We rent knee exercisers to hospitals and to patients at home after surgery, and we repair the fleet in our own workshop.
We want a new continuous passive motion (CPM) machine: it lies on the bed and slowly bends and straightens the resting leg.

1. It moves the knee from −5° to 120°, on a left or a right leg without conversion.
2. It carries a leg of up to 20 kg. It fits adults with 350 to 440 mm from hip to knee and 370 to 480 mm from knee to sole.
3. The speed is adjustable; at full speed the knee averages at least 2.5°/s. It may run eight hours a day.
4. If the power fails, the leg stays where it is.
5. If the leg resists, the machine reverses before it puts 35 N m on the knee. The patient, lying down, and staff at the foot of the bed can each stop it.
6. There is 25 mm of room for fingers (ISO 13854) beneath the heel and beneath the knee at every setting.
7. It runs on 100 to 240 V from our stock of IEC 60320 C13 mains leads.
8. It withstands dripping water (IP21) and daily wiping.
9. With the leg support lowered it fits a shelf space of 1,050 × 420 × 420 mm, mains lead unplugged, and weighs no more than 14 kg, so that one person can place it.
10. Our workshop can exchange padding and wearing parts with hand tools.
11. We need 1,500 a year at a purchase price of no more than €1,200 each.

The maker should be an ordinary equipment builder with machining, sheet-metal work, welding, painting and assembly in house, and the usual suppliers of castings, forgings, mouldings, profiles, tube work, textiles, plating and electronics.

---

The machine has to lift a 20 kg leg, about 200 N, slowly, and hold it when the power fails. The hardest moment is the start from a straight knee, when the linkage is nearly flat and has little leverage. Size matters as much as force: the patient's hip lies beyond the machine, and the base must stay under 1,050 mm.

I first consider a motor at the knee. Half the leg's weight at 0.25 m is 25 N m; with 35 N m of resistance that makes 60 N m. Such a gearbox would sit on the moving frame, on one side of the leg. I prefer one carriage that runs along the base and pushes the calf frame from the foot end. Two lower tubes tie the calf frame to a pivot at the hip end, so calf, lower tubes and carriage form a slider-crank. The heavy parts stay low.

The thigh could turn on a real pivot beside the patient's hip. With the longest thigh set, the knee lies about 660 mm from the front of the base, so a 440 mm thigh would put that pivot at 1,100 mm. That is too long. Instead, two flat links of 141 mm steer the thigh tubes from the lower tubes, and the thigh turns about a virtual point beyond the base.

**Keeping the heel off the rail**

As the knee bends, the calf tilts by up to 49° and the heel sinks. The obvious hinge is at the clevis under the strut bow, 80 mm above the bed. With the shin drawn out to 539 mm, as far as the tubes alone allow, the part of the foot support that comes lowest is the end of its pivot stud, just behind the heel. It lies 125 mm beyond that pin and 107 mm above it, measured along the calf. At 49° it would stand at 80 + 107 cos 49° − 125 sin 49° = 56 mm, and the rail's top is at 58.

So the clevis holds a neck fast on two pins, and the neck's toe reaches 52 mm forward to a hinge in the carriage's nose, 29 mm lower. The same point is now 75 mm beyond the hinge and 140 mm above it: 51 + 140 cos 49° − 75 sin 49° = 86 mm, which leaves about 28 mm over the rail.

With the ankle or foot set over, the two longest thigh settings would still leave only about 15 mm there, and fingers need 25. So a 40 mm nylon sleeve on each shin tube, under its glider, stops the shin at 499 mm, still beyond the 480 asked. That lifts the heel by 40 sin 49° = 30 mm, to about 45 mm. The neck lifts it by as much, and either one alone would leave the 15 mm, so I use both.

The neck is 6 mm S355 plate, because it must pass between two rubber lips that narrow the slot to 4.8 mm. I estimate 890 N on its toe pin at the drive's limit. On a 5 × 6 mm bush that is 30 MPa.

**A drive that stays put**

A ball screw would need only 0.45 N m for 630 N, but it runs back under load and would need a brake. A Tr16 × 4 screw with a polymer nut has a lead angle of 5.2° and locks itself while the thread's friction stays above about 0.09. The price aim decides for it. At 40% efficiency, 1 N m gives 2π × 1 × 0.4 / 0.004 = 630 N. I estimate that the leg asks 460 N, or 590 N with the pads' friction. At 220 rpm the carriage moves 14.7 mm/s. The shaft power is 23 W, so a 30 W, 24 V gearmotor with a 27:1 head will do.

Flexion pulls on the screw, because two 6000 bearings take its thrust at the hip end. At the motor end it floats in a dry bush, whose block is notched so that the carriage's nose can pass over it.

For the base I weigh a sheet frame with bought linear guides against one extrusion. At 1,500 a year a 6063 profile pays for its die. The 110 × 44 mm rail is frame, track, slot and cable duct at once, and four acetal pads slide in it. The carriage uses y = 204 to 799 over all thigh settings, and the end reeds close at 202 and 801.

**The leg frame and its settings**

Tubes are 304, polished for wiping: 18 mm for calf and thigh, 14 mm for the shin. The hip bow is chromed S355, since its 12 mm legs slide in the 16 mm lower tubes. Cranked eyes set those tubes 42 mm below their pivots, for finger room under the knee.

The knees are four like halves in PA6-GF30 from one tool, on 10 mm shafts, with dogs at −8° and 122°. Calf and thigh share one polypropylene shell, hung in webbing. Housings are moulded ABS V0; motor bracket, stirrup and foot plate are laser-cut sheet, which needs no dedicated forming tools.

Thigh length moves 80 mm in steps of 10, locked by cone-pointed knobs in countersunk holes. The shin slides 170 mm and is held by friction. A knob tightened to 2 N m presses with about 2 / (0.2 × 0.006) = 1,700 N; at a friction of 0.15 one face holds 250 N, so two knobs hold 500 N. The leg pushes along the shin with at most 200 sin 49° = 150 N. The ankle's two knobs are smaller, so I count on 1.5 N m and 190 N each. They clamp 20 mm from its axis: 2 × 190 × 0.02 = 7.6 N m. That holds 150 N up to 50 mm from the axis, enough for a push at the heel; a push with the ball of the foot can turn it. Its clamped faces must therefore be toothed, which costs a machining step, and its pivots lengthened, since their 0.2 mm of play wouldn't let the teeth part. The teeth's pitch and depth, and how far the stirrup's arms must spring to free them, have to be worked out. The foot's turn has one knob at 37 mm, good for 9 N m.

**Sensing and stopping**

A potentiometer in the right knee ends each stroke, and the motor's encoder must agree with it. Its coiled cord plugs into the hip housing, and tracks on a circuit strip in the rail's duct carry the signal forward. Two reeds on that strip guard the ends of travel. A latching button on the housing serves the staff; a hand control with its own stop key serves the patient, and the machine runs only with it plugged in. Supply, screen, switches, inlet, knobs and ball bearings are bought. Leads to the control cover have loops, so it can be lifted and unplugged.

**Assembly and service**

The strip and lips go into the empty rail, then the carriage with neck, pads, nut and screw slides in from the foot end. The end blocks, chassis plates, motor, boards, trays and hip bow follow, then the covers and, on the bow's legs, the lower tubes. The leg frame is built separately and joined by the clevis pin, tail pin, two shoulder screws and the flat links. The boot's liner peels off for washing. Pads and lips cost more work: the leg frame, control cover and motor come off, the motor end of the rail is opened and the carriage drawn out.

**Check**

1. Range: −5° to 120° at every thigh setting by the layout; to be confirmed on the first machine. The frame takes either leg.
2. Load: 630 N rated against an estimated 590 N is a thin margin; to be tested, as is the ankle's grip at the heel. Against a push with the ball of the foot that grip is missed. If the drive falls short, a slower gearhead must turn spare speed into force. The frame's strength isn't shown: stress and fatigue at the hip bow's bends and holes have to be worked out. Knee to sole is met, 329 to 499 mm. For thighs of 320, 400 and 490 mm I estimate that the virtual hip wanders 53, 21 and 87 mm; comfort is to be tested.
3. Speed: met. The longest stroke, 575 mm, takes 39 s, or 3.2°/s, and the controller can lower that by pulsing the motor bridge. Eight hours a day is to be tested: at a steady 1.6 A in 45 °C air the motor bridge may reach 115 to 146 °C, close to its limit of 150 °C. It needs better cooling, and the polymer nut's wear has to be calculated.
4. Holding without power: not shown. The assumed 40% efficiency implies a friction of about 0.13; the worn nut's has to be measured under vibration, and if it can fall to 0.09 the drive needs a brake.
5. Resistance: missed if the controller fails. The controller reverses at 30 N m or less; to be tested. If it fails, the hardware limit alone is looser: in extension from 120° it could reach about 145 N m before weight and friction. A second controller with its own current sensing must stop the motor before 35 N m; how it tells resistance from the leg's weight has to be worked out, and tested with the first one disabled. Both stops are provided.
6. Fingers: met under the heel by the layout, where the sleeves make it about 15 + 30 = 45 mm at the worst. Under the knee I estimate 30 mm at −5° and 25 mm on the dogs; to be gauged.
7. Mains: met, by a C14 inlet and a 100 to 240 V supply.
8. IP21: to be tested. Only the screen's foam seals; the slot lips leave a slit over the screw. Six 8 mm holes in the rail's floor, between the two housings, drain the water that would otherwise run on to the power supply. Daily wiping isn't shown either: plastics and webbing must be tried with the hospitals' disinfectants.
9. Size: met, about 970 × 366 × 385 mm at the worst settings. Mass: met, 12 kg.
10. Repair: to be tested. The boot peels off, the straps unlace and the guide pads are screwed on, but the dry bushes are pressed in and need hand-screwed pullers, and pads and lips need the dismantling above. The shin collars' bushes are trapped between glued parts, which must be made detachable.
11. Price: not costed; it must be, against €1,200 and with the second controller and toothed ankle, before release. The plain screw, the single rail and the shared mouldings serve it.

Two smaller trade-offs remain. The carriage's nose has about 0.7 mm of play (0.4 × 106 / 62), which the leg's weight takes up. At the shortest shin the strut bow ends the ankle's last degrees.

The model that follows doesn't yet have the second controller, the toothed ankle, the better cooling of the motor bridge or the detachable parts about the shin collars' bushes. All four hold up its release.

design.py (build123d, millimetres) builds the pieces and their assembly, and ends with product, the parts list, where each made piece names the folder of its shop programs. Its other words: bodies: what moves as one, the first standing still; joins: how the copies of a body hold; joints: a tree, each at 0 in the pose drawn; after: joints that move first; holds_by: the pair that keeps a setting, or hand, or load; stops: copies that meet at the end of a range; loops: pins that close a linkage; couples: gears, screws, belts and cables; cables: drawn only; order: each copy with the way it comes from, and how far; show: about six seconds of the product at work; comes_out: pulls right out; beside: lies by the product; bends: pressed aside as the other moves; carries: the load of its use; yearly: how many are made in a year; spec: the ratings, loads, sizes and flows of such a product; drives: what moves each axis; tools: tool points with their payload; unit: two parts of one bought reducer or screw. Part 1 of 4:

FILE: design.py
"""Knee CPM machine: one screw-driven carriage folds a calf frame, a lower link, and a thigh frame that two flat links steer.

y runs from the front of the control housing to the hip, x to the right, z up.
"""

import cmath
import functools
import math

from build123d import *


# ---------------------------------------------------------------- base
foot_h, tray_wall, chassis_t = 8.5, 2.5, 3
deck_z = foot_h + tray_wall + chassis_t
seam_z = 25  # where the covers meet the trays
rail_y, rail_l, rail_w, rail_h, rail_r = 190, 675, 110, 44, 7
rail_top, rail_end = deck_z + rail_h, rail_y + rail_l
slot_w, rail_line = 26, 46
land_x, rail_shoulder = (21.5, 23.5), rail_top - 1  # the land beside the slot falls by a bevel to the shoulders
screw_z = 35  # height of the lead screw's axis
rail_wall, rail_roof, rail_sole = 3, 7, 6
chamber_x, track_x, track_h, duct_x = 27, 36.5, 18.4, 39  # carriage chamber, pad tracks (to EN 12020-2) and cable ducts
port_x, port_z, port_depth = 33, 14.5, 20  # screw ports
bead_x, bead_z, bead_d, lip_t, lip_gap = 16.5, 54.5, 3.2, 1.5, 4.8
ports = [(i * port_x, k * port_z) for i in (1, -1) for k in (1, -1)]
rail_bolts = [(i * 45.5, y) for y in (205, 240, 738, 850) for i in (1, -1)]
rail_drains, drain_d = [(i * 18, y) for y in (280, 487, 694) for i in (1, -1)], 8  # between the housings, for water that passes the lips
switch_z, switch_pitch, switch_ys = 26, 10, (294, 800)  # two pairs of screws in the right flank hold the sensor strip
switch_holes = [y + k * switch_pitch / 2 for y in switch_ys for k in (-1, 1)]
lead_in = 0.5  # at the mouths of seats

# Plans: (x, y, corner radius) of the right half. Roofs: (y, crown, shoulder, x where the flank starts, x where it ends).
cover_wall, cover_draft, cover_edge, neck_lean = 3, 4, 6, 22
side_x = 144.5
control_plan = [(0, 0, 600), (88, 4, 14), (side_x, 48, 14), (side_x, 170, 18), (84, 214, 25), (68, 264, 10)]
control_roof = [(-8, 38, 37, 84, 108), (6, 49, 45, 84, 108), (20, 57, 50, 84, 108), (36, 63, 53.5, 84, 108), (58, 66.5, 56, 84, 108), (85, 70.5, 57.5, 84, 108),
                (115, 75, 58.5, 83, 107), (145, 78, 60, 79, 105), (175, 75, 60, 66, 93), (205, 68.5, 60, 55, 83), (235, 64, 60, 52, 80), (270, 62.5, 60, 52, 80)]
hip_plan = [(66, 710, 10), (74, 742, 22), (114, 766, 20), (114, 860, 18), (74, 900, 16), (74, 949, 12)]  # the end under the thigh shell
hip_roof = [(704, 62.5, 58, 52, 80), (735, 63.5, 56, 52, 78), (765, 65.5, 54, 56, 80), (795, 67, 54, 74, 98), (825, 68, 54, 84, 108), (865, 68, 54, 84, 108),
            (910, 67, 54, 84, 108), (955, 64, 54, 84, 108)]
control_neck, hip_neck = (control_plan[-1][1], 1), (hip_plan[0][1], -1)  # y of the end that meets the rail, and the way it faces
hip_slot_end, notch_draft, notch_flare = 790, 25, 10
screen_at, screen_tilt, bezel_size, window_size = (0, 101, 76.6), 8.5, (138, 94), (102, 62)
screen_posts = [(i * 61, k * 33) for i in (1, -1) for k in (1, -1)]
# A 4.3 inch panel (active area 95 x 54, outline 105.5 x 67.2) is bonded to a cover glass of screen_size; the gasket lies on the glass's black border
screen_size, screen_pilot, gasket_t, gasket_gap = (112, 74, 6.5), (2.3, 8.5), 1.5, 1  # the foam is squeezed by a third
label_y, label_size = 39.5, (40, 10, 0.4)  # the recess for the label, over the window
post_h = screen_size[2] + gasket_gap
groove_pitch, groove_x, groove_slant, groove_w, groove_depth = 33.5, -2, 35, 1.2, 0.6
stop_at, stop_hole = (120, 119, 59.5), 16.2  # 16 mm panel button
inlet_at, inlet_cut, inlet_pitch = (92, 39.5), (27.5, 19.8), 40  # IEC 60320 C14, screw mounting
rocker_at, rocker_cut = (141, 42), (28, 11)
# Two M8 screw-lock sockets (IEC 61076-2-104) go in from inside, and have their nuts outside: the hand control's in the left wall, the coiled cord's in the hip cover
remote_at, knee_socket_at = (120, 40), (728.5, 36)
socket_thread, socket_hole, socket_nut, socket_back, plug_thread = 10, 10.2, (12, 2.5), 9.5, (8, 5.5)
socket_face = socket_nut[1] + 0.5
tower_z, boss_d, pilot_d = 36, 8, 3.4
control_towers = [(i * x, y) for x, y in ((100, 38), (108, 172), (66, 226)) for i in (1, -1)]
hip_towers = [(i * x, y) for x, y in ((88, 795), (62, 885)) for i in (1, -1)]
feet = [(i * x, y) for x, y in ((118, 68), (80, 184), (88, 830), (30, 926)) for i in (1, -1)]
tray_inset, tray_draft = 0.8, 10
chassis_inset, hip_chassis_inset = 12, 8

# ---------------------------------------------------------------- drive
lead, screw_d, journal_d, shaft_d = 4, 16, 10, 8  # Tr16 x 4
block_w, block_h, block_t, seat_d, seat_depth, block_hole = 80, 40, 20, 26, 16, 22  # seat for 6000 bearings, 26 H7
block_y, thrust_y = rail_y - block_t, rail_end + block_t  # the blocks' outer faces: the screw floats in a bush at the motor end, and two bearings take its thrust at the hip end
screw_bush, block_notch = (12, 12, 15), (8, 5.5)  # the bush's outside, length and flange; floor and corners of the notch over it, through which the carriage's nose passes
retainer_size, retainer_holes = (48, 34, 3), [(i * 18, k * 11) for i in (1, -1) for k in (1, -1)]
motor_y, motor_d, motor_pcd, motor_pilot = 122, 36, 28, 16
motor_holes = [(motor_pcd / 2 * math.cos(a), motor_pcd / 2 * math.sin(a)) for a in map(math.radians, (45, 135, 225, 315))]
bracket_t, bracket_w, bracket_h, bracket_foot, bracket_bolt = 2, 66, 40, 27, (25, 17)
bracket_y, mount_d = motor_y + 2, 6
bracket_path = [(bracket_foot, bracket_t / 2, 0), (bracket_t / 2, bracket_t / 2, 1.5 * bracket_t), (bracket_t / 2, bracket_h, 0)]
coupling_y, hub_l, jaw_l = 132, 9, 8
carriage_from, carriage_to, carriage_w, carriage_h, carriage_top, nut_d = -8, 54, 48, 30, 14.5, 24
neck_t, neck_h, neck_r, neck_back = 6, 45, 9.5, 12  # the neck is fast in the clevis, and runs between the slot's lips
# The neck's toe reaches forward under the lips and hinges in the carriage's nose, so the clevis rises as the calf tilts and the longest shin's heel clears the rail
toe_reach, toe_h, toe_r, toe_pin, toe_bush, toe_relief = 52, 16, 4.5, 5, 6, 2.5  # by the relief, its underside clears the screw with the knee on its dogs
nose_w, nose_from, nose_slot_end = 16, -toe_reach - 1.5 * toe_pin, neck_back + 5
toe_seat, toe_dowel = toe_pin - 0.02, toe_pin + 0.008  # the nose is reamed under size for a dowel pin ISO 8734, m6
pad_size, pad_x, pad_stock = (14, 25, 18), 22, 0.6  # the pads' grooves are extruded small by pad_stock, and milled
pad_ys = (carriage_from + pad_size[1] / 2, carriage_to - pad_size[1] / 2)
magnet_at, magnet_size, magnet_sink = (8, -5), (6, 4), 0.5  # in the running face of the front right pad
nut_holes, nut_flange = [(i * 17, k * 9) for i in (1, -1) for k in (1, -1)], 6
nut_float, nut_shoulder = 0.5, (5, nut_flange + 0.1)  # the nut floats on four shoulder screws, and finds the screw's axis by itself
nut_head_h = 1.5  # the screws' ultra-low heads leave the rear buffers their stroke
buffer_h, overrun = 3, 1  # each end reed closes overrun before the carriage meets its buffers
carriage_ends = (rail_y + buffer_h + overrun - carriage_from, rail_end - buffer_h - overrun - nut_flange - carriage_to)
# The sensor strip stands against the outer wall of the rail's right duct; its head stops on the rail's front end. Its two reeds are normally open, and close at 1.2 to 1.6 mT of either sign,
# with the pad's magnet reed_reach (+-1.5) short of them.
strip_head, strip_end, strip_z, strip_head_z = rail_y - 18, rail_end - 2, (20.6, 50.2), 56
reed_reach, end_reed_z = 16, 27
end_reed_ys = [end + pad_ys[0] + magnet_at[0] - way * reed_reach for end, way in zip(carriage_ends, (1, -1))]
strip_plug_z, strip_nut = 39, (4.2, 5.6, 1.5)  # broaching nuts M3: hole, outside, height
supply_at, supply_holes = (68, 88), [(i * 22.2, k * 34.9) for i in (1, -1) for k in (1, -1)]  # 2 x 3 inch open frame
board_at, board_size, board_r, board_t = (-78, 107), (80, 104), 3, 1.6
board_holes = [(i * 35, k * 47) for i in (1, -1) for k in (1, -1)]
sockets = {"supply": (22, -43), "motor": (3, -43), "stop": (31, -22), "screen": (32, 8), "remote": (-32, 13), "rail": (12, 44), "encoder": (-20, -44)}
power_pitch = 3.96  # JST VH
standoff_l, earth_at, earth_washer = 8, (104, 92), 0.5
standoff_z = deck_z - chassis_t + standoff_l
standoffs = [(cx + x, cy + y) for (cx, cy), holes in ((supply_at, supply_holes), (board_at, board_holes)) for x, y in holes]
bracket_bolts = [(i * bracket_bolt[0], bracket_y + bracket_bolt[1]) for i in (1, -1)]

# ---------------------------------------------------------------- linkage; lengths along a calf or thigh tube count from the knee, along a lower tube from its lug
side, lower_x, link_x = 127, 123, 157
clevis_y, calf_pitch = 273, 4.6
clevis_a, clevis_drop = 443, 133
knee_drop = 6  # the knee's axis lies under the tubes' axes
lug_a, lug_drop = 113, 41.5  # pivot of the lower link on the calf tubes
eye_rise = 42  # cranked eyes keep the lower tubes a finger's gap of 25 (ISO 13854) under the knees, even on the dogs
hip_y, hip_z, hip_drop, hip_lean = 920, 35, 63, 33
lock_a, stud_a, link_l = 189, 204, 141
knee_range, knee_stops = (-5, 120), (-8, 122)  # the controller's limits, and beyond them the dogs in the knees
# The thigh turns about a point beyond the machine's end. Thighs of 320, 400 and 490 have the lower tubes at 0, 40 and 60.
# At every setting of thigh and shin, the slot and the heel have room for the knee's whole range.
thigh_travel, ankle_swing, foot_swing = (-20, 60), 20, 30
thigh_step, leg_dimple, knob_lift = 10, (2.5, 5.5), 3  # each thigh knob's cone point seats in one of a row of countersunk holes in the hip bow
thigh_stud, cone_tip = 40, 1.5
thigh_settings = range(thigh_travel[0], thigh_travel[1] + 1, thigh_step)

tube_d, tube_wall, shin_d, shin_wall = 18, 1.2, 14, 1.5
strut_d, strut_wall, lower_d, lower_wall, leg_d, leg_wall = 16, 2, 16, 1.2, 12, 2
knee_d, knee_w, knee_wall, knee_gap, sleeve_d, sleeve_a, socket_a, knee_pin_a = 42, 12, 3, 0.25, 23, 48, 23, 30
knee_bore, knee_hub, knee_floor, knee_recess, recess_d = 12, 18.5, 8, 2, 17
knee_bush_l, thrust_ring = 9, (35.2, 41)  # the bush takes the knee's shear, a thrust ring between the rims its tilt
knee_cover_h, ear_t, ear_lip, ear_hole, cover_seat = 11, 0.8, 1, 4.6, 5.6  # the potentiometer's ears float in two grommets
cap_rim, cap_h, cap_wall, cap_crown, cap_peg = 1.2, 2.6, 1.2, 8, 5  # domed caps close the knees' three other faces
knee_pilot = 2.4  # for the cover's screws and the caps' pegs
knee_screw_r, dog_h, dog_core = 14.5, 3, (12, 16.4, 7)  # the core's radii, and the degrees of wall beside it
dog_angle = (180 - knee_stops[1] + knee_stops[0]) / 2
dog_starts = [(180 + knee_stops[0]) / 2 - dog_angle + a for a in (0, 180)]
collar_a, collar_l, collar_d, collar_seat, collar_web, strut_drop = 212, 58, 23, 32, 18, 31
strut_stop, collar_bush = 5, (16, 8)  # the shoulder on which the strut bow ends, and the bush in the collar's mouth
collar_boss, collar_boss_d, collar_boss_h, pinch_ys, pinch_z = 45, 10, 21, (9, 24), -16
collar_slit, slide_play, socket_play, glider_pin, glider_spigot = 3, 0.3, 0.2, 11, 18
calf_tube_l, thigh_tube_l = collar_a + collar_seat - socket_a, 193
strut_bend_a, strut_r, bow_a, bow_drop, bow_x = 303, 32, 422, 118, 62
strut_path = [(side, -collar_a - strut_stop, -strut_drop), (side, -strut_bend_a, -strut_drop), (bow_x, -bow_a, -bow_drop)]
strut_path += [(-x, y, z) for x, y, z in strut_path[::-1]]
clevis_w, clevis_t, clevis_slot, clevis_throat, pin_d = 18.5, 15, 6.5, 13, 8
clevis_reach = math.hypot(clevis_a - bow_a, clevis_drop - bow_drop)
clevis_end, clevis_lean = clevis_reach - 4.5, math.atan2(clevis_drop - bow_drop, clevis_a - bow_a) - math.radians(calf_pitch)
# The cheeks run on level under the bow, where a second pin holds the neck's tail
tail_r, tail_pin, tail_roof = 5, 4, 3  # the slot's roof over the tail counts from the clevis pin
tail_drop = clevis_t / 2 - tail_r
tail_reach = (clevis_end - tail_r + tail_drop * math.sin(clevis_lean)) / math.cos(clevis_lean)
tail_at = Vector(tail_reach, -tail_drop).rotate(Axis.Z, -math.degrees(clevis_lean))
lug_t, lug_r, lug_root = 4, 9, (64, lug_a)  # the long root spreads the load over the tube's thin wall
ankle_a, ankle_boss, ankle_disc, disc_t, ankle_slot_r, shin_seat = 372, 22, 56, 3, 20, 7
shin_l, glider_l, tick_pitch, tick_first, ticks, tick_depth, tick_swing = 254, 10, 18, 27, 9, 0.25, 45
glider_fork = (5, 8.5)  # at the shortest shin the glider's head straddles the knee's pin
# The shin tube slides until the sleeve under its glider meets the floor of the calf tube's seat; the sleeve's length keeps a finger's gap under the heel
shin_sleeve = (15.3, 40)
shin_travel = (collar_a + collar_l + ankle_boss / 2 + 0.1 - ankle_a, collar_a + collar_seat - shin_sleeve[1] - (ankle_a + shin_seat - shin_l))
eye_d, eye_w, eye_floor, eye_blend = 22, 13.5, 4, 8
eye_hub_w, eye_hub_h, eye_seat, eye_pin = 24, 26, (28, 54), 34  # the hub, its seat's floor and mouth, and its pin
eye_x = side - lug_t / 2 - 8  # in the middle of the screw's shoulder
eye_offset = lower_x - eye_x
lock_d, lock_w, lock_seat, leg_r = 26, 22, 5, 24
lower_tube_l = lock_a - lock_seat - eye_seat[0]
leg_tip = eye_pin + 4 + glider_l - thigh_travel[0]  # where the hip bow's legs end in the lower tubes
leg_socket, leg_pin, leg_slot = (8.5, 10), 17, 3.4  # a pin in each leg runs in a slot under the lower tube, whose ends are the stops
saddle_size, saddle_x, saddle_bolt, saddle_boss = (14, hip_z - deck_z), 52, 13, 13
sleeve_size = (5.3, 8)  # steel sleeves pilot the halves of the hip bearings and take the screws' load
saddle_bolts = [(i * saddle_x, hip_y + k * saddle_bolt) for i in (1, -1) for k in (1, -1)]
bow_collar, collar_screw_r = (28, 11), 10  # two-piece clamp collars locate the hip bow
link_t, link_w, link_eye, link_hole, link_journal, stud_d = 3, 12, 20, 12, 10, 12

# ---------------------------------------------------------------- the hand control, which lies unplugged beside the machine
hand_at, hand_size, hand_glass, hand_glass_x, hand_key_x = (345, 604), (160, 90, 26), (76, 58, 1), -16, 50

# ---------------------------------------------------------------- leg supports
shell_l, shell_x, shell_lip, shell_depth, shell_t, shell_scallop, shell_bulge, shell_bevel = 154, 109, 90, 58, 4, 25, 8, 11
shell_r = (shell_lip**2 + shell_depth**2) / (2 * shell_depth)
shell_slots, strap_x, strap_w, strap_t = (59, 121), 100, 20, 1.5
calf_shell_at, thigh_shell_at = (73, 8), (62, 0)  # from the knee, and above the tubes' axes
clip_l, clip_gap, clip_bed, clip_pin, lever_swing = 26, 21, 12, (-7, 18), 122
clip_boss, point_d, cam_bite = (9, 18.5), 2.5, 0.7  # a dog-point screw under each clip keys it to a hole in the tube
cam_teeth, cam_pitch, cam_rise, cam_tooth = (-1, 0, 1, 2), 22, 0.25, 0.7  # each tooth stands cam_rise further from the pin than the last
tie_a, tie_w, cord_d = 64, 4, 3.5
stirrup_x, stirrup_back, stirrup_h, stirrup_t, stirrup_r = 112, 66, 64, 3, 23
foot_pivot_z, foot_slot_r, spacer_t = -23, 37, 8
clinch_d = 8.7  # seat of an M6 self-clinching nut
plate_w, plate_t, plate_top, plate_heel, plate_shelf = 100, 3, 152, -54, -2
heel_w, heel_taper = 70, (-10, -36)  # the plate narrows to the heel
plate_y = -stirrup_back + stirrup_t + spacer_t  # the back of the foot plate
liner_t, cloth_t, cloth_r, boot_from, boot_top = 4, 2, 10, 36, 158
band_from, band_w, instep_y, instep_w = 64, 55, -22, 25

# Bent strips: (u, v, radius of the middle of the strip) at each corner.
stirrup_path = [(i * (stirrup_x - stirrup_t / 2), y, r) for i, y, r in (
    (1, stirrup_h / 2, 0), (1, stirrup_t / 2 - stirrup_back, stirrup_r + stirrup_t / 2), (-1, stirrup_t / 2 - stirrup_back, stirrup_r + stirrup_t / 2), (-1, stirrup_h / 2, 0))]
plate_path = [(plate_y + plate_t / 2, plate_top, 0), (plate_y + plate_t / 2, plate_heel + plate_t / 2, 12 + plate_t / 2), (plate_shelf, plate_heel + plate_t / 2, 0)]
liner_path = [(plate_y + plate_t + liner_t / 2, boot_top, 0), (plate_y + plate_t + liner_t / 2, plate_heel + plate_t + liner_t / 2, 12 - liner_t / 2),
              (plate_shelf + 12, plate_heel + plate_t + liner_t / 2, 0)]
boot_w = plate_w + 8
boot_bulge, tape_w, tape_t, tape_x = 4, 22, 1, 29
boot_x, boot_y = (boot_w + cloth_t) / 2, plate_y - 2
boot_path = [(boot_x, plate_y + 26, 0), (boot_x, boot_y, 8), (0, boot_y - boot_bulge, 200), (-boot_x, boot_y, 8), (-boot_x, plate_y + 26, 0)]
band_x, band_y = boot_x + cloth_t, boot_y - cloth_t - tape_t + 0.2
band_path = [(114, 86, 0), (band_x + 3, 14, 40), (band_x, plate_y + 30, 60), (band_x, band_y, 10), (0, band_y - boot_bulge - 0.15, 203), (-band_x, band_y, 10), (-band_x, plate_y + 30, 20),
             (-22, 34, 70), (8, 62, 0)]
patch_size, patch_margin = (68, 38), 6  # the hook patch on the forefoot strap's free end
instep_z = plate_heel - cloth_t / 2
instep_path = [(6, instep_z, 0), ((boot_w + cloth_t) / 2, instep_z, 3), ((boot_w + cloth_t) / 2, 26, 40), (-(boot_w + cloth_t) / 2, 26, 40), (-(boot_w + cloth_t) / 2, instep_z, 3), (-6, instep_z, 0)]


def sling_path(rise, right_tail, left_tail):
    """A strap from tail to tail, about the tubes' axes: over a clip, down through the shell's slot, under the shell and up again."""
    bed, r = clip_bed + strap_t / 2, shell_r + shell_t + strap_t / 2
    centre, turn = rise + shell_r - shell_depth, (strap_x, rise - shell_t - 3)
    touch = math.atan2(turn[0], centre - turn[1]) - math.acos(r / math.hypot(turn[0], centre - turn[1]))
    keel = centre - r / math.cos(touch)
    half = lambda tail: [*((side + u, v, k) for u, v, k in tail[::-1]), (strap_x, bed, 3), (*turn, 3)]
    return [*half(right_tail), (0, keel, r), *((-u, v, k) for u, v, k in half(left_tail)[::-1])]


bed_z = clip_bed + strap_t / 2
calf_strap_path = sling_path(calf_shell_at[1], [(20, bed_z, 12), (40, -2, 25), (45, -34, 0)], [(17, bed_z, 6), (24, -12, 25), (17, -36, 0)])
thigh_strap_path = sling_path(thigh_shell_at[1], *2 * [[(17, bed_z, 6), (22, -14, 40), (20, -42, 0)]])

pin_grip = clevis_w + 0.3
clevis_pin_profile = [(0, -2), (5.6, -2), (6, -1.6), (6, 0), (3.975, 0), (3.975, pin_grip), (3, pin_grip), (3, pin_grip + 0.9), (3.975, pin_grip + 0.9),
                      (3.975, pin_grip + 2), (3.5, pin_grip + 2.5), (0, pin_grip + 2.5)]
# The knurl's crests stand 0.15 above knurl_r
knee_grip, knurl_r, knurl_l = 2 * (knee_w - knee_recess + knee_gap), knee_bore / 2 + 0.04, 8
knee_step, knee_tip = knee_w - knee_recess - 1, knee_grip + 2.5
blade_slot, pot_d = (2.5, 7, 4), 6  # the potentiometer's blade lies in a slot in the shaft's end
knee_shaft_profile = [(0, -knee_recess), (7.9, -knee_recess), (8.2, 0.3 - knee_recess), (8.2, 0), (knurl_r, 0), (knurl_r, knurl_l), (knurl_r - 0.5, knee_step), (4.985, knee_step), (4.985, knee_grip),
                      (4.8, knee_grip), (4.8, knee_grip + 1.1), (4.985, knee_grip + 1.1), (4.985, knee_tip - 0.4), (4.585, knee_tip), (0, knee_tip)]
journal_from, journal_to, stud_bore, stud_seat = link_x - 1.2, link_x + link_t + 1.2, 6.4, 5  # for a bush's flange, the link and a thrust washer
link_stud_profile = [(stud_bore / 2, stud_seat), (4.7, stud_seat), (5, stud_seat + 0.3), (5, tube_d / 2 + 0.2), (stud_d / 2, tube_d / 2 + 0.2), (stud_d / 2, journal_from - side), (4.975, journal_from - side),
                     (4.975, journal_to - side - 0.3), (4.675, journal_to - side), (stud_bore / 2, journal_to - side)]
lock_tip = journal_to - lower_x + 2.8
lock_collar_profile = [(0, -lock_w / 2), (lock_d / 2 - 1, -lock_w / 2), (lock_d / 2, 1 - lock_w / 2), (lock_d / 2, lock_w / 2 - 1), (lock_d / 2 - 1, lock_w / 2), (stud_d / 2 + 1, lock_w / 2),
                       (stud_d / 2, lock_w / 2 + 1), (stud_d / 2, journal_from - lower_x), (4.975, journal_from - lower_x), (4.975, lock_tip - 2.8), (4.5, lock_tip - 2.8), (4.5, lock_tip - 1.5),
                       (4.975, lock_tip - 1.5), (4.975, lock_tip - 0.3), (4.675, lock_tip), (0, lock_tip)]
lock_thread = 17  # the M6 thread ends this far from the leg's axis
plug_l, plug_dome = 24, 10
tube_plug_profile = [(0, -plug_l), (7.25, -plug_l), (7.75, 0.5 - plug_l), (7.75, 0), (tube_d / 2, 0), (tube_d / 2, plug_dome, 6), (0, plug_dome)]
plug_stud = stud_a - socket_a - thigh_tube_l
bracket_in = stirrup_x - side
ankle_bracket_profile = [(0, bracket_in - stirrup_t - 0.2), (4.6, bracket_in - stirrup_t - 0.2), (4.9, bracket_in - stirrup_t + 0.1), (4.9, bracket_in), (ankle_disc / 2, bracket_in),
                         (ankle_disc / 2, bracket_in + disc_t), (ankle_boss / 2, bracket_in + disc_t, 0.4), (ankle_boss / 2, 9), (ankle_boss / 2 - 1, 10), (0, 10)]


def glider_profile(outer, spigot, length):
    """A head that slides in the outer tube, and a spigot for the inner one."""
    return [(0, -glider_l), (outer / 2 - 0.65, -glider_l), (outer / 2 - 0.15, 0.5 - glider_l), (outer / 2 - 0.15, 0), (spigot / 2, 0),
            (spigot / 2, length - 1), (spigot / 2 - 0.5, length), (0, length)]


# ---------------------------------------------------------------- where the links stand; a point (y, z) is y + zj
def crossing(a, ra, b, rb):
    """Where two circles cross, left of the line from a to b."""
    d = abs(b - a)
    along = (ra * ra - rb * rb + d * d) / (2 * d)
    return a + (b - a) / d * complex(along, math.sqrt(ra * ra - along * along))


def linkage(travel):
    """Each link's pivot and direction with the carriage moved toward the hip by travel."""
    toe, hip, posed = complex(clevis_y - toe_reach + travel, screw_z + toe_h), complex(hip_y, hip_z), cmath.rect(1, -math.radians(calf_pitch))
    to_clevis, to_stud = complex(toe_reach, neck_h - toe_h) / posed, complex(stud_a, knee_drop)
    to_lug, to_knee = to_clevis + complex(clevis_a - lug_a, clevis_drop - lug_drop), to_clevis + complex(clevis_a, clevis_drop - knee_drop)
    drop = eye_rise + hip_drop
    crank = abs(toe - travel + to_lug * posed - hip)
    lug = crossing(toe, abs(to_lug), hip, crank)
    calf, lower = (lug - toe) / to_lug, (hip - lug) / complex(math.sqrt(crank**2 - drop**2), -drop)
    knee, lock = toe + to_knee * calf, lug + complex(lock_a, -eye_rise) * lower
    stud = crossing(knee, abs(to_stud), lock, link_l)
    return {"calf": (knee, calf), "thigh": (knee, (stud - knee) / to_stud), "lower": (lug, lower), "bow": (hip, lower), "link": (lock, (stud - lock) / link_l), "stud": (stud, 1)}


def pitch(link, travel=0):
    return math.degrees(cmath.phase(linkage(travel)[link][1]))


def travel_for(flexion):
    """The carriage's travel that bends the knee so far."""
    low, high = -14, 540
    while high - low > 1e-4:
        middle = (low + high) / 2
        low, high = (middle, high) if pitch("calf", middle) - pitch("thigh", middle) < flexion else (low, middle)
    return low


def frame(link):
    return Pos(0, linkage(0)[link][0].real, linkage(0)[link][0].imag) * Rot(pitch(link), 0, 0)


stroke = [travel_for(flexion) for flexion in knee_range]
CALF, THIGH = frame("calf") * Pos(0, 0, knee_drop), frame("thigh") * Pos(0, 0, knee_drop)
LUG, BOW, LINK = frame("lower"), frame("bow"), frame("link")
LOWER = LUG * Pos(0, 0, -eye_rise)
FOOT = CALF * Pos(0, -ankle_a, 0)
CARRIAGE = Pos(0, clevis_y, screw_z)
SCREEN = Plane(Pos(screen_at) * Rot(screen_tilt, 0, 0))
leg_end = (LOWER.inverse() * BOW).position.Y - leg_tip
leg_path = [(lower_x, -leg_end, hip_drop), (lower_x, -hip_lean, hip_drop), (lower_x, 0, 0)]
leg_path += [(-x, y, z) for x, y, z in leg_path[::-1]]
leg_holes = [lock_a - setting - leg_tip - leg_end for setting in thigh_settings]
shin_glider_profile = glider_profile(tube_d - 2 * tube_wall, shin_d - 2 * shin_wall - 0.2, glider_spigot)
lower_glider_profile = glider_profile(lower_d - 2 * lower_wall, leg_socket[0] + 0.09, leg_socket[1])


# ---------------------------------------------------------------- modelling helpers
X, Y, Z = Vector(1, 0, 0), Vector(0, 1, 0), Vector(0, 0, 1)
SIDES = (1, -1)


def facing(at, way, x=None):
    """A place whose z points along way."""
    return Location(Plane(at, z_dir=way, x_dir=x or (Y if abs(Vector(way).X) > 0.7 else X)))


def on_wall(sign, y, z):
    """A place on the control cover's right or left wall, z pointing out."""
    lean = math.radians(cover_draft)
    return facing((sign * (side_x - (z - seam_z) * math.tan(lean)), y, z), (sign * math.cos(lean), 0, math.sin(lean)))


def rounded_wire(corners, radii, closed):
    """Straight lines through the corners, each corner rounded by its radius."""
    points, marks = [Vector(p) for p in corners], []
    for k, (b, r) in enumerate(zip(points, radii)):
        if not r:
            marks.append((b, None, b))
            continue
        u, v = (points[k - 1] - b).normalized(), (points[(k + 1) % len(points)] - b).normalized()
        half = math.acos(u.dot(v)) / 2
        marks.append((b + u * (r / math.tan(half)), b + (u + v).normalized() * (r / math.sin(half) - r), b + v * (r / math.tan(half))))
    edges = []
    for k, (start, middle, end) in enumerate(marks):
        if middle is not None:
            edges.append(Edge.make_three_point_arc(start, middle, end))
        following = marks[(k + 1) % len(marks)][0]
        if (closed or k < len(marks) - 1) and (following - end).length > 1e-6:
            edges.append(Edge.make_line(end, following))
    return Wire(edges)


def outline(corners):
    """A face from (u, v) or (u, v, radius) corners."""
    face = Face(rounded_wire([c[:2] for c in corners], [c[2] if len(c) > 2 else 0 for c in corners], True))
    return face if face.normal_at().Z > 0 else -face


def mirrored(half):
    """Both halves of a symmetric outline."""
    return half + [(-c[0], *c[1:]) for c in half[::-1] if c[0]]


def shifted(corners, left, closed=True):
    """The corners moved to the left of their sides; rounded corners keep their centres."""
    out = []
    for k, (x, y, r) in enumerate(corners):
        before, after = Vector(x, y) - Vector(corners[k - 1][:2]), Vector(corners[(k + 1) % len(corners)][:2]) - Vector(x, y)
        u, v = (after if k == 0 and not closed else before).normalized(), (before if k == len(corners) - 1 and not closed else after).normalized()
        p = Vector(x, y) + Z.cross(u + v) * (left / (1 + u.dot(v)))
        out.append((p.X, p.Y, r and r - left * math.copysign(1, u.cross(v).Z)))
    return out


def strip(path, thickness):
    """The section of a bent strip."""
    return outline(shifted(path, thickness / 2, False) + shifted(path, -thickness / 2, False)[::-1])


def turned(profile):
    with BuildPart() as piece:
        revolve(Plane.XZ * outline(profile), Axis.Z)
    return piece.part


def drill(at, way, d, depth, point=0):
    """Cuts a hole into the piece in hand, from at along way; point is the drill's tip angle."""
    tip = d / 2 / math.tan(math.radians(point / 2)) if point else 0
    add(facing(at, way) * turned([(0, 0), (d / 2, 0), (d / 2, depth), (0, depth + tip)]), mode=Mode.SUBTRACT)


def mouth(at, way, d):
    """The lead-in of a seat that runs from at along way."""
    add(facing(at, way) * turned([(0, 0), (d / 2 + lead_in, 0), (d / 2 - 0.1, lead_in + 0.1), (0, lead_in + 0.1)]), mode=Mode.SUBTRACT)


def tap(at, way, d, pitch, depth):
    """A blind thread, drilled three pitches deeper."""
    drill(at, way, d, depth)
    drill(at, way, d - pitch, depth + 3 * pitch, 140)


def tube(d, wall, length):
    with BuildPart() as piece:
        with BuildSketch():
            Circle(d / 2)
            Circle(d / 2 - wall, mode=Mode.SUBTRACT)
        extrude(amount=length)
    return piece.part


def bent_tube(path, radius, d, wall):
    line = rounded_wire(path, [0] + [radius] * (len(path) - 2) + [0], False)
    with BuildPart() as piece:
        with BuildSketch(Plane(path[0], z_dir=Vector(path[1]) - Vector(path[0]))):
            Circle(d / 2)
            Circle(d / 2 - wall, mode=Mode.SUBTRACT)
        sweep(path=line)
    return piece.part


def arc_slot(centre, radius, middle, swing, width):
    with BuildSketch() as slot:
        SlotArc(Edge.make_circle(radius, Plane(Vector(centre)), middle - swing, middle + swing), width)
    return slot.sketch


def sector(inner, outer, start, end):
    at = lambda r, a: (r * math.cos(math.radians(a)), r * math.sin(math.radians(a)))
    arc = lambda r, a, b: Edge.make_three_point_arc(at(r, a), at(r, (a + b) / 2), at(r, b))
    return Face(Wire([arc(outer, start, end), Edge.make_line(at(outer, end), at(inner, end)), arc(inner, end, start), Edge.make_line(at(inner, start), at(outer, start))]))


# ---------------------------------------------------------------- covers and trays
def under_roof(rows, inset):
    """All that lies under a roof: a crown that falls by two soft flanks to the shoulders."""
    sections, far = [], 170
    for k, (y, crown, shoulder, inner, outer) in enumerate(rows):
        a, b = rows[max(k - 1, 0)], rows[min(k + 1, len(rows) - 1)]
        crown, shoulder = (z - inset * math.hypot(1, (b[i] - a[i]) / (b[0] - a[0])) for i, z in ((1, crown), (2, shoulder)))
        inner, outer = inner - inset / 4, outer - inset / 4
        half = [(inner, crown), (outer, shoulder), (far, shoulder)]
        points = [Vector(-x, y, z) for x, z in half[::-1]] + [Vector(x, y, z) for x, z in half]
        top = Edge.make_spline(points, [X] * 6, parameters=[-far, -108, -84, 84, 108, far], scale=False)
        sections.append(Wire([top, *Wire.make_polygon([points[-1], (far, y, 0), (-far, y, 0), points[0]], close=False).edges()]))
    return Solid.make_loft(sections)


def housing(plan, roof, neck, inset):
    """A cover's outer body, or with inset the room inside it, which runs on below the seam."""
    (neck_y, way), lean, base = neck, math.radians(neck_lean), seam_z - inset
    corners = shifted(mirrored(plan), inset * (1 - math.tan(math.radians(cover_draft))))
    end = Plane((0, neck_y - way * inset / math.cos(lean), seam_z), z_dir=(0, way * math.cos(lean), math.sin(lean)))
    # The neck's sides run on past its end, which leans back.
    k = next(k for k, c in enumerate(plan) if c[1] == neck_y)
    tip, root = Vector(corners[k][:2]), Vector(corners[k - way][:2])
    past = tip + (tip - root).normalized() * 10
    corners = [(math.copysign(past.X, x), past.Y, 0) if abs(y - tip.Y) < 1e-6 else (x, y, r) for x, y, r in corners]
    with BuildPart() as body:
        extrude(Plane.XY.offset(base) * outline(corners), 62 + inset, taper=cover_draft)
        split(bisect_by=end, keep=Keep.BOTTOM)
        end_face = min(body.faces(), key=lambda f: (f.normal_at() - end.z_dir).length)
        fillet([e for e in end_face.edges() if abs(e.tangent_at().Z) > 0.5], plan[k][2] - inset)
        add(under_roof(roof, inset), mode=Mode.INTERSECT)
        fillet(max(body.faces(), key=lambda f: f.center().Z if f.geom_type == GeomType.BSPLINE else 0).edges(), cover_edge - inset)
    return body.part


def notch(start, neck, grow=0.0, floor=rail_top - 1):
    """The depression in a cover in which the carriage's neck runs out; its mouth is rounded."""
    neck_y, way = neck
    x, mouth_y = slot_w / 2 + grow, neck_y + way * (1 - grow - (floor - seam_z) * math.tan(math.radians(neck_lean)))
    wide = x + notch_flare + 1
    with BuildPart() as tool:
        with BuildSketch(Plane.XY.offset(floor)):
            add(outline(mirrored([(x, start - way * grow, 2 + grow), (x, mouth_y, notch_flare), (wide, mouth_y), (wide, mouth_y + way * 20)])))
        extrude(amount=20, taper=-notch_draft)
    return tool.part


def rail_opening(neck):
    neck_y, way = neck
    x, gap = rail_w / 2 + 0.5, 0.5
    with BuildPart() as tool:
        with BuildSketch(Plane.XZ.offset(-neck_y)):
            add(outline(mirrored([(x + 1.2, deck_z), (x, rail_shoulder + gap, rail_r + gap), (land_x[1], rail_shoulder + gap), (land_x[0], rail_top + gap)])))
        extrude(amount=26, both=True)
    return tool.part


def screw_bosses(towers):
    return [Pos(x, y, tower_z) * turned([(pilot_d / 2, 0), (boss_d / 2, 0), (boss_d / 2 + 0.4, 40), (pilot_d / 2 - 0.35, 40)]) for x, y in towers]


@functools.cache
def control_body(inset):
    with BuildPart() as bezel:
        with BuildSketch(SCREEN.offset(-inset)):
            RectangleRounded(bezel_size[0] - inset, bezel_size[1] - inset, 8 - inset / 2)
        extrude(amount=-9, taper=-35)
        if not inset:
            fillet(bezel.faces().sort_by(Axis(SCREEN.origin, SCREEN.z_dir))[-1].edges(), 3)
    with BuildPart() as body:
        add(housing(control_plan, control_roof, control_neck, inset))
        add(bezel.part)
        add(Pos(stop_at) * turned([(0, -inset), (11.5, -inset), (12.5, -inset - 3), (0, -inset - 3)]))
    return body.part


@functools.cache
def hip_body(inset):
    return housing(hip_plan, hip_roof, hip_neck, inset)


def window():
    with BuildPart() as tool:
        with BuildSketch(SCREEN.offset(-cover_wall - 0.5)):
            RectangleRounded(window_size[0] - 0.6, window_size[1] - 0.6, 1)
        extrude(amount=cover_wall + 3, taper=-30)
    return tool.part


def label_recess():
    with BuildPart() as tool:
        with BuildSketch(SCREEN.offset(-label_size[2])), Locations((0, label_y)):
            RectangleRounded(*label_size[:2], 1)
        extrude(amount=1, taper=-30)
    return tool.part


def wall_openings(sign, reach=12):
    """The cut-outs in the control cover's right or left wall, square to the rail."""
    with BuildPart() as tool:
        with BuildSketch(Plane.YZ.offset(sign * (side_x - 7))):
            if sign > 0:
                with Locations(inlet_at):
                    RectangleRounded(*inlet_cut, 1.5)
                    with GridLocations(inlet_pitch, 0, 2, 1):
                        Circle(1.75)
                with Locations(rocker_at):
                    RectangleRounded(*rocker_cut, 0.5)
            else:
                with Locations(remote_at):
                    Circle(socket_hole / 2)
        extrude(amount=sign * reach)
    return tool.part


def screen_post_tools():
    """The posts stand upright, for the mould; their ends lie parallel to the screen."""
    ends = [SCREEN.from_local_coords((x, y, -cover_wall - post_h)) for x, y in screen_posts]
    post = turned([(0, -2), (3, -2), (3.2, post_h + 2.5), (0, post_h + 2.5)])
    return [(Pos(p + Y * (SCREEN.z_dir.Y * post_h / 2)) * post).split(SCREEN.offset(-cover_wall - post_h)) for p in ends]


def make_moulded_control_cover():
    with BuildPart() as room:
        add(control_body(cover_wall))
        add([notch(rail_y, control_neck, cover_wall + 0.8, rail_top + 0.5), *screw_bosses(control_towers), *screen_post_tools()], mode=Mode.SUBTRACT)
    with BuildPart() as grooves:
        with BuildSketch(Plane.XY.offset(40)):
            with Locations((groove_x, 27)), GridLocations(groove_pitch, 0, 5, 1):
                SlotOverall(24, groove_w, rotation=90 + groove_slant)
        extrude(amount=35)
        add(under_roof(control_roof, groove_depth), mode=Mode.SUBTRACT)
    with BuildPart() as cover:
        add(control_body(0))
        add(grooves.part, mode=Mode.SUBTRACT)
        add(room.part, mode=Mode.SUBTRACT)
        for opening in (rail_opening(control_neck), notch(rail_y, control_neck), window(), label_recess(), wall_openings(1), wall_openings(-1)):
            add(opening, mode=Mode.SUBTRACT)
        drill(Vector(stop_at) + Z, -Z, stop_hole, 6)
    return cover.part


def screen_pilots():
    return [SCREEN.from_local_coords((x, y, -cover_wall - post_h)) for x, y in screen_posts]


def make_control_cover():
    with BuildPart() as cover:
        add(make_moulded_control_cover())
        for at in screen_pilots():
            drill(at, SCREEN.z_dir, *screen_pilot, 118)
    return cover.part


def bow_opening():
    with BuildPart() as tool:
        extrude(Plane.YZ * outline([(hip_y - 8, deck_z), (hip_y + 8, deck_z), (hip_y + 7, hip_z + 7.5, 6.5), (hip_y - 7, hip_z + 7.5, 6.5)]), 85, both=True)
    return tool.part


def knee_socket_place():
    """On the right wall of the hip cover's neck, z pointing out."""
    (x0, y0, _), (x1, y1, _) = hip_plan[:2]
    out, lean = Vector(y1 - y0, x0 - x1).normalized(), math.radians(cover_draft)
    foot = Vector(x0 + (x1 - x0) * (knee_socket_at[0] - y0) / (y1 - y0), *knee_socket_at)
    return facing(foot - out * ((knee_socket_at[1] - seam_z) * math.tan(lean)), out * math.cos(lean) + Z * math.sin(lean))


def make_moulded_hip_cover():
    with BuildPart() as room:
        add(hip_body(cover_wall))
        add([notch(hip_slot_end, hip_neck, cover_wall + 0.8, rail_top + 0.5), *screw_bosses(hip_towers)], mode=Mode.SUBTRACT)
    with BuildPart() as cover:
        add(hip_body(0))
        for opening in (room.part, rail_opening(hip_neck), notch(hip_slot_end, hip_neck), bow_opening()):
            add(opening, mode=Mode.SUBTRACT)
    return cover.part


def make_hip_cover():
    place = Plane(knee_socket_place())
    with BuildPart() as cover:
        add(make_moulded_hip_cover())
        drill(place.origin + place.z_dir * 2, -place.z_dir, socket_hole, 7)
    return cover.part


def tray_body(plan, inset):
    """A tray's outer body, or with inset the room in it."""
    top = seam_z + inset
    with BuildPart() as body:
        extrude(Plane.XY.offset(top) * outline(shifted(mirrored(plan), tray_inset + inset * (1 - math.tan(math.radians(tray_draft))))), foot_h + inset - top, taper=tray_draft)
        fillet(body.faces().sort_by(Axis.Z)[0].edges(), 4 - inset)
    return body.part


def tower_body(inset):
    """A screw tower, or with inset the hollow in it, open from below."""
    top = tower_z - inset
    return turned([(0, foot_h + 1 - inset), (7.9 - inset, foot_h + 1 - inset), (7.1 - inset, top), (0, top)])


def tray_rail_opening(neck):
    with BuildPart() as tool:
        extrude(Plane.XZ.offset(-neck[0]) * outline(mirrored([(rail_w / 2 + 0.3, deck_z - 0.3, 1), (rail_w / 2 + 1, seam_z + 2, 0)])), 12, both=True)
    return tool.part


def within(plan, points):
    return [p for p in points if min(c[1] for c in plan) < p[1] < max(c[1] for c in plan)]


def tray(plan, neck, towers):
    with BuildPart() as piece:
        add(tray_body(plan, 0))
        add([tray_body(plan, tray_wall), tray_rail_opening(neck)], mode=Mode.SUBTRACT)
        with Locations(*towers):
            add(tower_body(0))
            add(tower_body(tray_wall), mode=Mode.SUBTRACT)
        for holes, d, depth in ((towers, 4.6, tower_z), (within(plan, feet), 3.6, 5), (within(plan, rail_bolts), 11, 4),
                                (within(plan, bracket_bolts + saddle_bolts), 6, 4)):
            for x, y in holes:
                drill((x, y, foot_h - 1), Z, d, depth)
    return piece.part


def make_control_tray():
    return tray(control_plan, control_neck, control_towers)


def make_hip_tray():
    return tray(hip_plan, hip_neck, hip_towers)


def chassis_blank(plan, towers, inset):
    """The laser-cut outline, with the holes for the rail's screws."""
    with BuildSketch() as blank:
        add(outline([(x, y, max(r, 3)) for x, y, r in shifted(mirrored(plan), inset)]))
        with Locations(*towers):
            Circle(9.5 if inset > 10 else 13, mode=Mode.SUBTRACT)
        with Locations(*within(plan, rail_bolts)):
            Circle(2.75, mode=Mode.SUBTRACT)
    return blank.sketch


def make_control_chassis():
    with BuildPart() as plate:
        extrude(chassis_blank(control_plan, control_towers, chassis_inset), chassis_t)
        for holes, d in ((within(control_plan, feet) + bracket_bolts, 3), ([earth_at], 4), (standoffs, 4.2)):
            with Locations(*holes):
                Hole(d / 2)
    return plate.part


def make_hip_chassis():
    with BuildPart() as plate:
        extrude(chassis_blank(hip_plan, hip_towers, hip_chassis_inset), chassis_t)
        for holes, d in ((within(hip_plan, feet), 3), (saddle_bolts, 5)):
            with Locations(*holes):
                Hole(d / 2)
    return plate.part


# ---------------------------------------------------------------- rail and drive
def rail_section():
    """Across the rail, z as in the product."""
    half, track = rail_w / 2, track_h / 2
    line = [(rail_line + 0.6, rail_shoulder), (rail_line, rail_shoulder - 0.5), (rail_line - 0.6, rail_shoulder)]
    with BuildSketch() as section:
        add(outline(mirrored([(half, deck_z, 2), (half, rail_shoulder, rail_r), *line, (land_x[1], rail_shoulder), (land_x[0], rail_top)])))
        add(outline(mirrored([(chamber_x, deck_z + rail_wall, 1), (chamber_x, screw_z - track, 0.5), (track_x, screw_z - track), (track_x, screw_z + track), (chamber_x, screw_z + track, 0.5),
                              (chamber_x, rail_top - rail_roof, 1), (slot_w / 2, rail_top - rail_roof, 0.5), (slot_w / 2, rail_top + 1)])), mode=Mode.SUBTRACT)
        for i in SIDES:
            add(outline([(i * x, z, r) for x, z, r in ((duct_x, deck_z + rail_sole, 1), (half - rail_wall, deck_z + rail_sole, 0.5), (half - rail_wall, rail_shoulder - rail_wall, rail_r - rail_wall - 0.5),
                                                       (duct_x, rail_shoulder - rail_wall, 1))]), mode=Mode.SUBTRACT)
            with Locations((i * bead_x, bead_z)):
                Circle(bead_d / 2 + 0.1, mode=Mode.SUBTRACT)
                with Locations((-i * 2, 0)):
                    Rectangle(4, lip_t + 0.3, mode=Mode.SUBTRACT)
        with Locations(*[(x, screw_z + z) for x, z in ports]):
            Circle(2.1, mode=Mode.SUBTRACT)
    return section.sketch


def make_rail():
    with BuildPart() as rail:
        extrude(Plane.XZ.offset(-rail_end) * rail_section(), rail_l, dir=-Y)
        for x, z in ports:
            drill((x, rail_y, screw_z + z), Y, 5, port_depth)
            drill((x, rail_end, screw_z + z), -Y, 5, port_depth)
        for x, y in rail_bolts:
            drill((x, y, deck_z), Z, 5, rail_sole + 1)
        for x, y in rail_drains:
            drill((x, y, deck_z), Z, drain_d, rail_wall + 1)
        for y in switch_holes:
            drill((rail_w / 2, y, switch_z), -X, 3.4, rail_wall + 1)
    return rail.part


def lip_section():
    with BuildSketch() as section:
        add(strip([(bead_x, bead_z, 0), (slot_w / 2 - 1.5, bead_z, 6), (6, rail_top - 1.6, 14), (lip_gap / 2, rail_top - 1.3, 0)], lip_t))
        with Locations((bead_x, bead_z)):
            Circle(bead_d / 2)
    return section.sketch


def make_slot_lip():
    with BuildPart() as lip:
        extrude(Plane.XZ * lip_section(), rail_l / 2 - 0.2, both=True)
    return lip.part


def make_bearing_block():
    """z = 0 is the face on the rail's end."""
    with BuildPart() as block:
        Box(block_w, block_h, block_t, align=(Align.CENTER, Align.CENTER, Align.MIN))
        with Locations((0, 0, block_t)):
            CounterBoreHole(block_hole / 2, seat_d / 2, seat_depth)
            CounterSinkHole(block_hole / 2, seat_d / 2 + 0.5, counter_sink_angle=90)
            with Locations(*ports):
                Hole(2.75)
        for x, y in retainer_holes:
            tap((x, y, block_t), -Z, 4, 0.7, 10)
    return block.part


def notch_corners():
    floor, r = block_notch
    return [(-slot_w / 2, block_h, 0), (-slot_w / 2, floor, r), (slot_w / 2, floor, r), (slot_w / 2, block_h, 0)]


def make_bush_block():
    """z = 0 is the face on the rail's end."""
    with BuildPart() as block:
        with BuildSketch():
            Rectangle(block_w, block_h)
            add(outline(notch_corners()), mode=Mode.SUBTRACT)
        extrude(amount=block_t)
        with Locations((0, 0, block_t)):
            CounterSinkHole(screw_bush[0] / 2, screw_bush[0] / 2 + lead_in, counter_sink_angle=90)
            with Locations(*ports):
                Hole(2.75)
    return block.part


def retainer_blank():
    with BuildSketch() as blank:
        RectangleRounded(*retainer_size[:2], 4)
        Circle(block_hole / 2, mode=Mode.SUBTRACT)
        with Locations(*retainer_holes):
            Circle(2.25, mode=Mode.SUBTRACT)
    return blank.sketch


def make_bearing_retainer():
    with BuildPart() as plate:
        extrude(retainer_blank(), retainer_size[2])
    return plate.part

def make_motor_bracket():
    axis_z = screw_z - deck_z
    with BuildPart() as bracket:
        extrude(Plane.YZ * strip(bracket_path, bracket_t), bracket_w / 2, both=True)
        fillet(bracket.edges().filter_by(Axis.Y).group_by(Axis.Z)[-1] + bracket.edges().filter_by(Axis.Z).group_by(Axis.Y)[-1], 5)
        drill((0, 0, axis_z), Y, motor_pilot, bracket_t)
        for x, z in motor_holes:
            drill((x, 0, axis_z + z), Y, mount_d, bracket_t)
        for i in SIDES:
            drill((i * bracket_bolt[0], bracket_bolt[1], 0), Z, 3.4, bracket_t)
    return bracket.part


def carriage_section():
    x, z, pad, floor = carriage_w / 2, carriage_top - carriage_h, pad_size[2] / 2 - pad_stock, pad_x + pad_stock
    with BuildSketch() as section:
        add(outline(mirrored([(x, z, 2), (x, -pad), (floor, -pad), (floor, pad), (x, pad), (x, carriage_top, 2), (nose_w / 2, carriage_top, 0.4), (nose_w / 2, toe_h + toe_r, 3)])))
        Circle(nut_d / 2 + nut_float, mode=Mode.SUBTRACT)
    return section.sketch


def make_carriage():
    """y = 0 lies under the clevis pin. Ahead of the body only the profile's ridge stays: the nose, slotted for the neck."""
    with BuildPart() as carriage:
        extrude(Plane.XZ.offset(-carriage_to) * carriage_section(), carriage_to - nose_from, dir=-Y)
        with BuildSketch(Plane.XZ.offset(-carriage_from)):
            Rectangle(2 * carriage_w, 2 * carriage_h)
            Rectangle(nose_w, carriage_h, align=(Align.CENTER, Align.MIN), mode=Mode.SUBTRACT)
        extrude(amount=carriage_from - nose_from, mode=Mode.SUBTRACT)
        with BuildSketch(), Locations((0, nose_from)):
            SlotOverall(2 * (nose_slot_end - nose_from), clevis_slot, rotation=90)
        extrude(amount=carriage_h, mode=Mode.SUBTRACT)
        drill((nose_w / 2, -toe_reach, toe_h), -X, toe_seat, nose_w)
        mouth((nose_w / 2, -toe_reach, toe_h), -X, toe_seat)
        with Locations(*[(i * carriage_w / 2, 0, 0) for i in SIDES]):
            Box(carriage_w - 2 * pad_x, 3 * carriage_to, pad_size[2] + 0.2, mode=Mode.SUBTRACT)
        for y in pad_ys:
            drill((pad_x, y, 0), -X, 4, 2 * pad_x)
        for x, z in nut_holes:
            tap((x, carriage_to, z), -Y, 4, 0.7, 10)
    return carriage.part


neck_holes = [((-toe_reach, toe_h), toe_bush), ((0, neck_h), pin_d), ((tail_reach, neck_h - tail_drop), tail_pin)]


def neck_blank():
    """In the carriage's y and z: the toe, the upright with its round head, and the tail."""
    tip, sole, instep = -toe_reach - toe_r, toe_h - toe_r, toe_h + toe_r
    end, low, high = tail_reach + tail_r, neck_h - tail_drop - tail_r, neck_h - tail_drop + tail_r
    with BuildSketch() as blank:
        add(outline([(tip, instep, toe_r), (tip, sole, toe_r), (toe_r - toe_reach, sole), (neck_back, sole + toe_relief, 4), (neck_back, low, 6), (end, low, tail_r), (end, high, tail_r),
                     (0, high), (-neck_r, neck_h), (-neck_r, instep, 6)]))
        with Locations((0, neck_h)):
            Circle(neck_r)
        fillet(blank.vertices().sort_by_distance((neck_r, high))[0], 3)
    return blank.sketch


def make_neck():
    with BuildPart() as neck:
        extrude(neck_blank(), neck_t)
        for at, d in neck_holes:
            drill((*at, neck_t), -Z, d, neck_t)
            mouth((*at, 0), Z, d)
    return neck.part


def make_guide_pad():
    """x = 0 lies in the carriage's groove. The four are alike; the pocket of one takes the magnet."""
    with BuildPart() as pad:
        Box(*pad_size, align=(Align.MIN, Align.CENTER, Align.CENTER))
        with Locations(Plane.YZ.offset(pad_size[0])):
            CounterBoreHole(2.25, 4, 5)
        drill((pad_size[0], *magnet_at), -X, magnet_size[0] - 0.1, magnet_size[1] + magnet_sink)
    return pad.part


def make_hip_bearing():
    """One of the two like halves; z = 0 is the joint."""
    w, h = saddle_size
    with BuildPart() as half:
        with BuildSketch():
            Rectangle(w, 2 * saddle_bolt)
        extrude(amount=h, taper=1)
        Cylinder(leg_d / 2 + 3, 2 * w, rotation=(0, 90, 0), mode=Mode.INTERSECT)
        with BuildSketch():
            Rectangle(3, 2 * saddle_bolt)
        extrude(amount=h, taper=1)
        with Locations((0, saddle_bolt, h / 2), (0, -saddle_bolt, h / 2)):
            Cone(saddle_boss / 2, saddle_boss / 2 - 0.25, h)
        drill((-w, 0, 0), X, leg_d + 0.25, 2 * w)
        with Locations((0, saddle_bolt, h / 2), (0, -saddle_bolt, h / 2)):
            Cone(sleeve_size[1] / 2 + 0.25, sleeve_size[1] / 2 + 0.03, h, mode=Mode.SUBTRACT)
    return half.part


def gasket_corners(size):
    return [(i * size[0] / 2, k * size[1] / 2, 1) for i, k in ((1, 1), (-1, 1), (-1, -1), (1, -1))]


def make_screen_gasket():
    with BuildPart() as gasket:
        with BuildSketch():
            add(outline(gasket_corners(screen_size)))
            add(outline(gasket_corners(window_size)), mode=Mode.SUBTRACT)
        extrude(amount=gasket_t)
    return gasket.part


def make_control_board():
    with BuildPart() as board:
        with BuildSketch():
            RectangleRounded(*board_size, board_r)
            with Locations(*board_holes):
                Circle(1.6, mode=Mode.SUBTRACT)
        extrude(amount=board_t)
    return board.part


def on_strip(y, z):
    """A point of the product's y and z, on the sensor strip."""
    return rail_y - y, z - screw_z


def strip_outline():
    low, high = strip_z
    corners = [(strip_head, low, 1), (strip_end, low, 3), (strip_end, high, 3), (rail_y, high, 0.6), (rail_y, strip_head_z, 1), (strip_head, strip_head_z, 1)]
    return outline([(*on_strip(y, z), r) for y, z, r in corners])


def make_sensor_strip():
    with BuildPart() as board:
        with BuildSketch():
            add(strip_outline())
            with Locations(*[on_strip(y, switch_z) for y in switch_holes]):
                Circle(strip_nut[0] / 2, mode=Mode.SUBTRACT)
        extrude(amount=board_t)
    return board.part


# ---------------------------------------------------------------- frame
def make_strut_bow():
    return bent_tube(strut_path, strut_r, strut_d, strut_wall)


def make_hip_bow():
    with BuildPart() as bow:
        add(bent_tube(leg_path, leg_r, leg_d, leg_wall))
        for i in SIDES:
            drill((i * lower_x, -leg_end, hip_drop), Y, leg_socket[0], leg_socket[1] + 2, 118)
            drill((i * lower_x, leg_pin - leg_end, hip_drop - leg_d), Z, 3, 2 * leg_d)
            for y in leg_holes:
                with Locations(facing((i * (lower_x + leg_d / 2), y, hip_drop), X * i)):
                    CounterSinkHole(leg_dimple[0] / 2, leg_dimple[1] / 2, leg_d / 2, 90)
    return bow.part


def clevis_blank():
    """Seen along the pin; the bow lies toward +x."""
    r = clevis_t / 2
    under = lambda x: -(r + x * math.sin(clevis_lean)) / math.cos(clevis_lean)
    with BuildSketch() as blank:
        add(outline([(clevis_end, under(clevis_end), tail_r), (clevis_end, r), (-r, r, r), (-r, under(-r), r)]))
        with Locations((clevis_reach, 0)):
            Circle(strut_d / 2, mode=Mode.SUBTRACT)
    return blank.sketch


def make_clevis():
    with BuildPart() as clevis:
        extrude(clevis_blank(), clevis_w / 2, both=True)
        Hole(pin_d / 2)
        for i in SIDES:
            mouth((0, 0, i * clevis_w / 2), Z * -i, pin_d)
        with Locations((clevis_throat, 0, 0)):
            Box(30, 40, clevis_slot, align=(Align.MAX, Align.CENTER, Align.CENTER), mode=Mode.SUBTRACT)
        with Locations(Rot(0, 0, -math.degrees(clevis_lean)) * Pos(0, tail_roof)):
            Box(60, 20, clevis_slot, align=(Align.CENTER, Align.MAX, Align.CENTER), mode=Mode.SUBTRACT)
        with Locations(tail_at):
            Hole(tail_pin / 2)
    return clevis.part


def make_clevis_pin():
    return turned(clevis_pin_profile)


def collar_section(hand):
    """Two rings joined by a slit web, and a rib from which the knob's boss is milled."""
    with BuildSketch() as section:
        Circle(collar_d / 2)
        with Locations((0, -strut_drop)):
            Circle(strut_d / 2 + 2.5)
        with Locations((0, -strut_drop / 2)):
            Rectangle(collar_web, strut_drop)
        with Locations((hand * collar_boss_h / 2, 0)):
            Rectangle(collar_boss_h, collar_boss_d + 1)
        Circle((shin_d + slide_play) / 2, mode=Mode.SUBTRACT)
        with Locations((0, -strut_drop)):
            Circle(strut_d / 2 - strut_wall, mode=Mode.SUBTRACT)
        with Locations((0, -strut_drop / 2)):
            Rectangle(collar_slit, strut_drop, mode=Mode.SUBTRACT)
    return section.sketch


def make_calf_collar(hand):
    """y = 0 is the end toward the knee; hand is 1 on the right and -1 on the left."""
    out = X * hand
    with BuildPart() as collar:
        extrude(Plane.XZ * collar_section(hand), collar_l, dir=-Y)
        with BuildSketch(Plane.YZ.offset(hand * collar_d / 2)):
            Rectangle(3 * collar_l, 2 * collar_boss_d)
            with Locations((-collar_boss, 0)):
                Circle(collar_boss_d / 2, mode=Mode.SUBTRACT)
        extrude(amount=hand * collar_boss_h, mode=Mode.SUBTRACT)
        for at, way, d, depth in (((0, 0, 0), -Y, tube_d, collar_seat), ((0, -collar_l, 0), Y, *collar_bush), ((0, -collar_l, -strut_drop), Y, strut_d, collar_l - strut_stop)):
            drill(at, way, d, depth)
            mouth(at, way, d)
        drill((0, -collar_boss, 0), out, 6, collar_boss_h)
        for y in pinch_ys:
            face = Vector(hand * collar_web / 2, -y, pinch_z)
            drill(face, -out, 9, 4.5)
            drill(face, -out, 5.5, collar_web / 2)
            drill(face, -out, 5, collar_web)
    return collar.part


def clip_holes(shell_at):
    return [shell_at[0] + y - socket_a for y in shell_slots]


def side_tube(length, shell_at):
    """z = 0 is the end in the knee."""
    with BuildPart() as piece:
        add(tube(tube_d, tube_wall, length))
        drill((-tube_d, 0, knee_pin_a - socket_a), X, 4, 2 * tube_d)
        for z in clip_holes(shell_at):
            drill((0, -tube_d, z), Y, point_d + 0.1, 2 * tube_d)
    return piece.part


def make_calf_tube():
    return side_tube(calf_tube_l, calf_shell_at)


def make_thigh_tube():
    with BuildPart() as piece:
        add(side_tube(thigh_tube_l, thigh_shell_at))
        drill((0, 0, stud_a - socket_a), X, 10.1, tube_d)
    return piece.part


def make_shin_tube():
    """z = 0 is the end in the ankle bracket; the scale looks toward +y."""
    reach = shin_d / 2 - tick_depth + 0.5
    with BuildPart() as tick:
        with BuildSketch(Plane.XZ.rotated((0, 0, 88 - tick_swing))), Locations((reach, 0)):
            Circle(0.5)
        revolve(axis=Axis.Z, revolution_arc=2 * tick_swing + 4)
    with BuildPart() as piece:
        add(tube(shin_d, shin_wall, shin_l))
        drill((-shin_d, 0, shin_seat), X, 6.2, 2 * shin_d)
        drill((0, -shin_d, shin_l - glider_pin), Y, 3, 2 * shin_d)
        with Locations(*[(0, 0, tick_first + k * tick_pitch) for k in range(ticks)]):
            add(tick.part, mode=Mode.SUBTRACT)
    return piece.part


def leg_slot_outline():
    """Seen from under the lower tube, x along it from its end at the eye."""
    travel, middle = thigh_travel[1] - thigh_travel[0], leg_tip + leg_pin + sum(thigh_travel) / 2 - eye_seat[0]
    with BuildSketch() as slot, Locations((middle, 0)):
        SlotOverall(travel + 3, leg_slot)
    return slot.sketch


def make_lower_tube():
    """z = 0 is the end at the eye; the slot looks toward +y."""
    with BuildPart() as piece:
        add(tube(lower_d, lower_wall, lower_tube_l))
        drill((-lower_d, 0, eye_pin - eye_seat[0]), X, 4, 2 * lower_d)
        extrude(Plane((0, 0, 0), x_dir=Z, z_dir=Y) * leg_slot_outline(), lower_d, mode=Mode.SUBTRACT)
    return piece.part
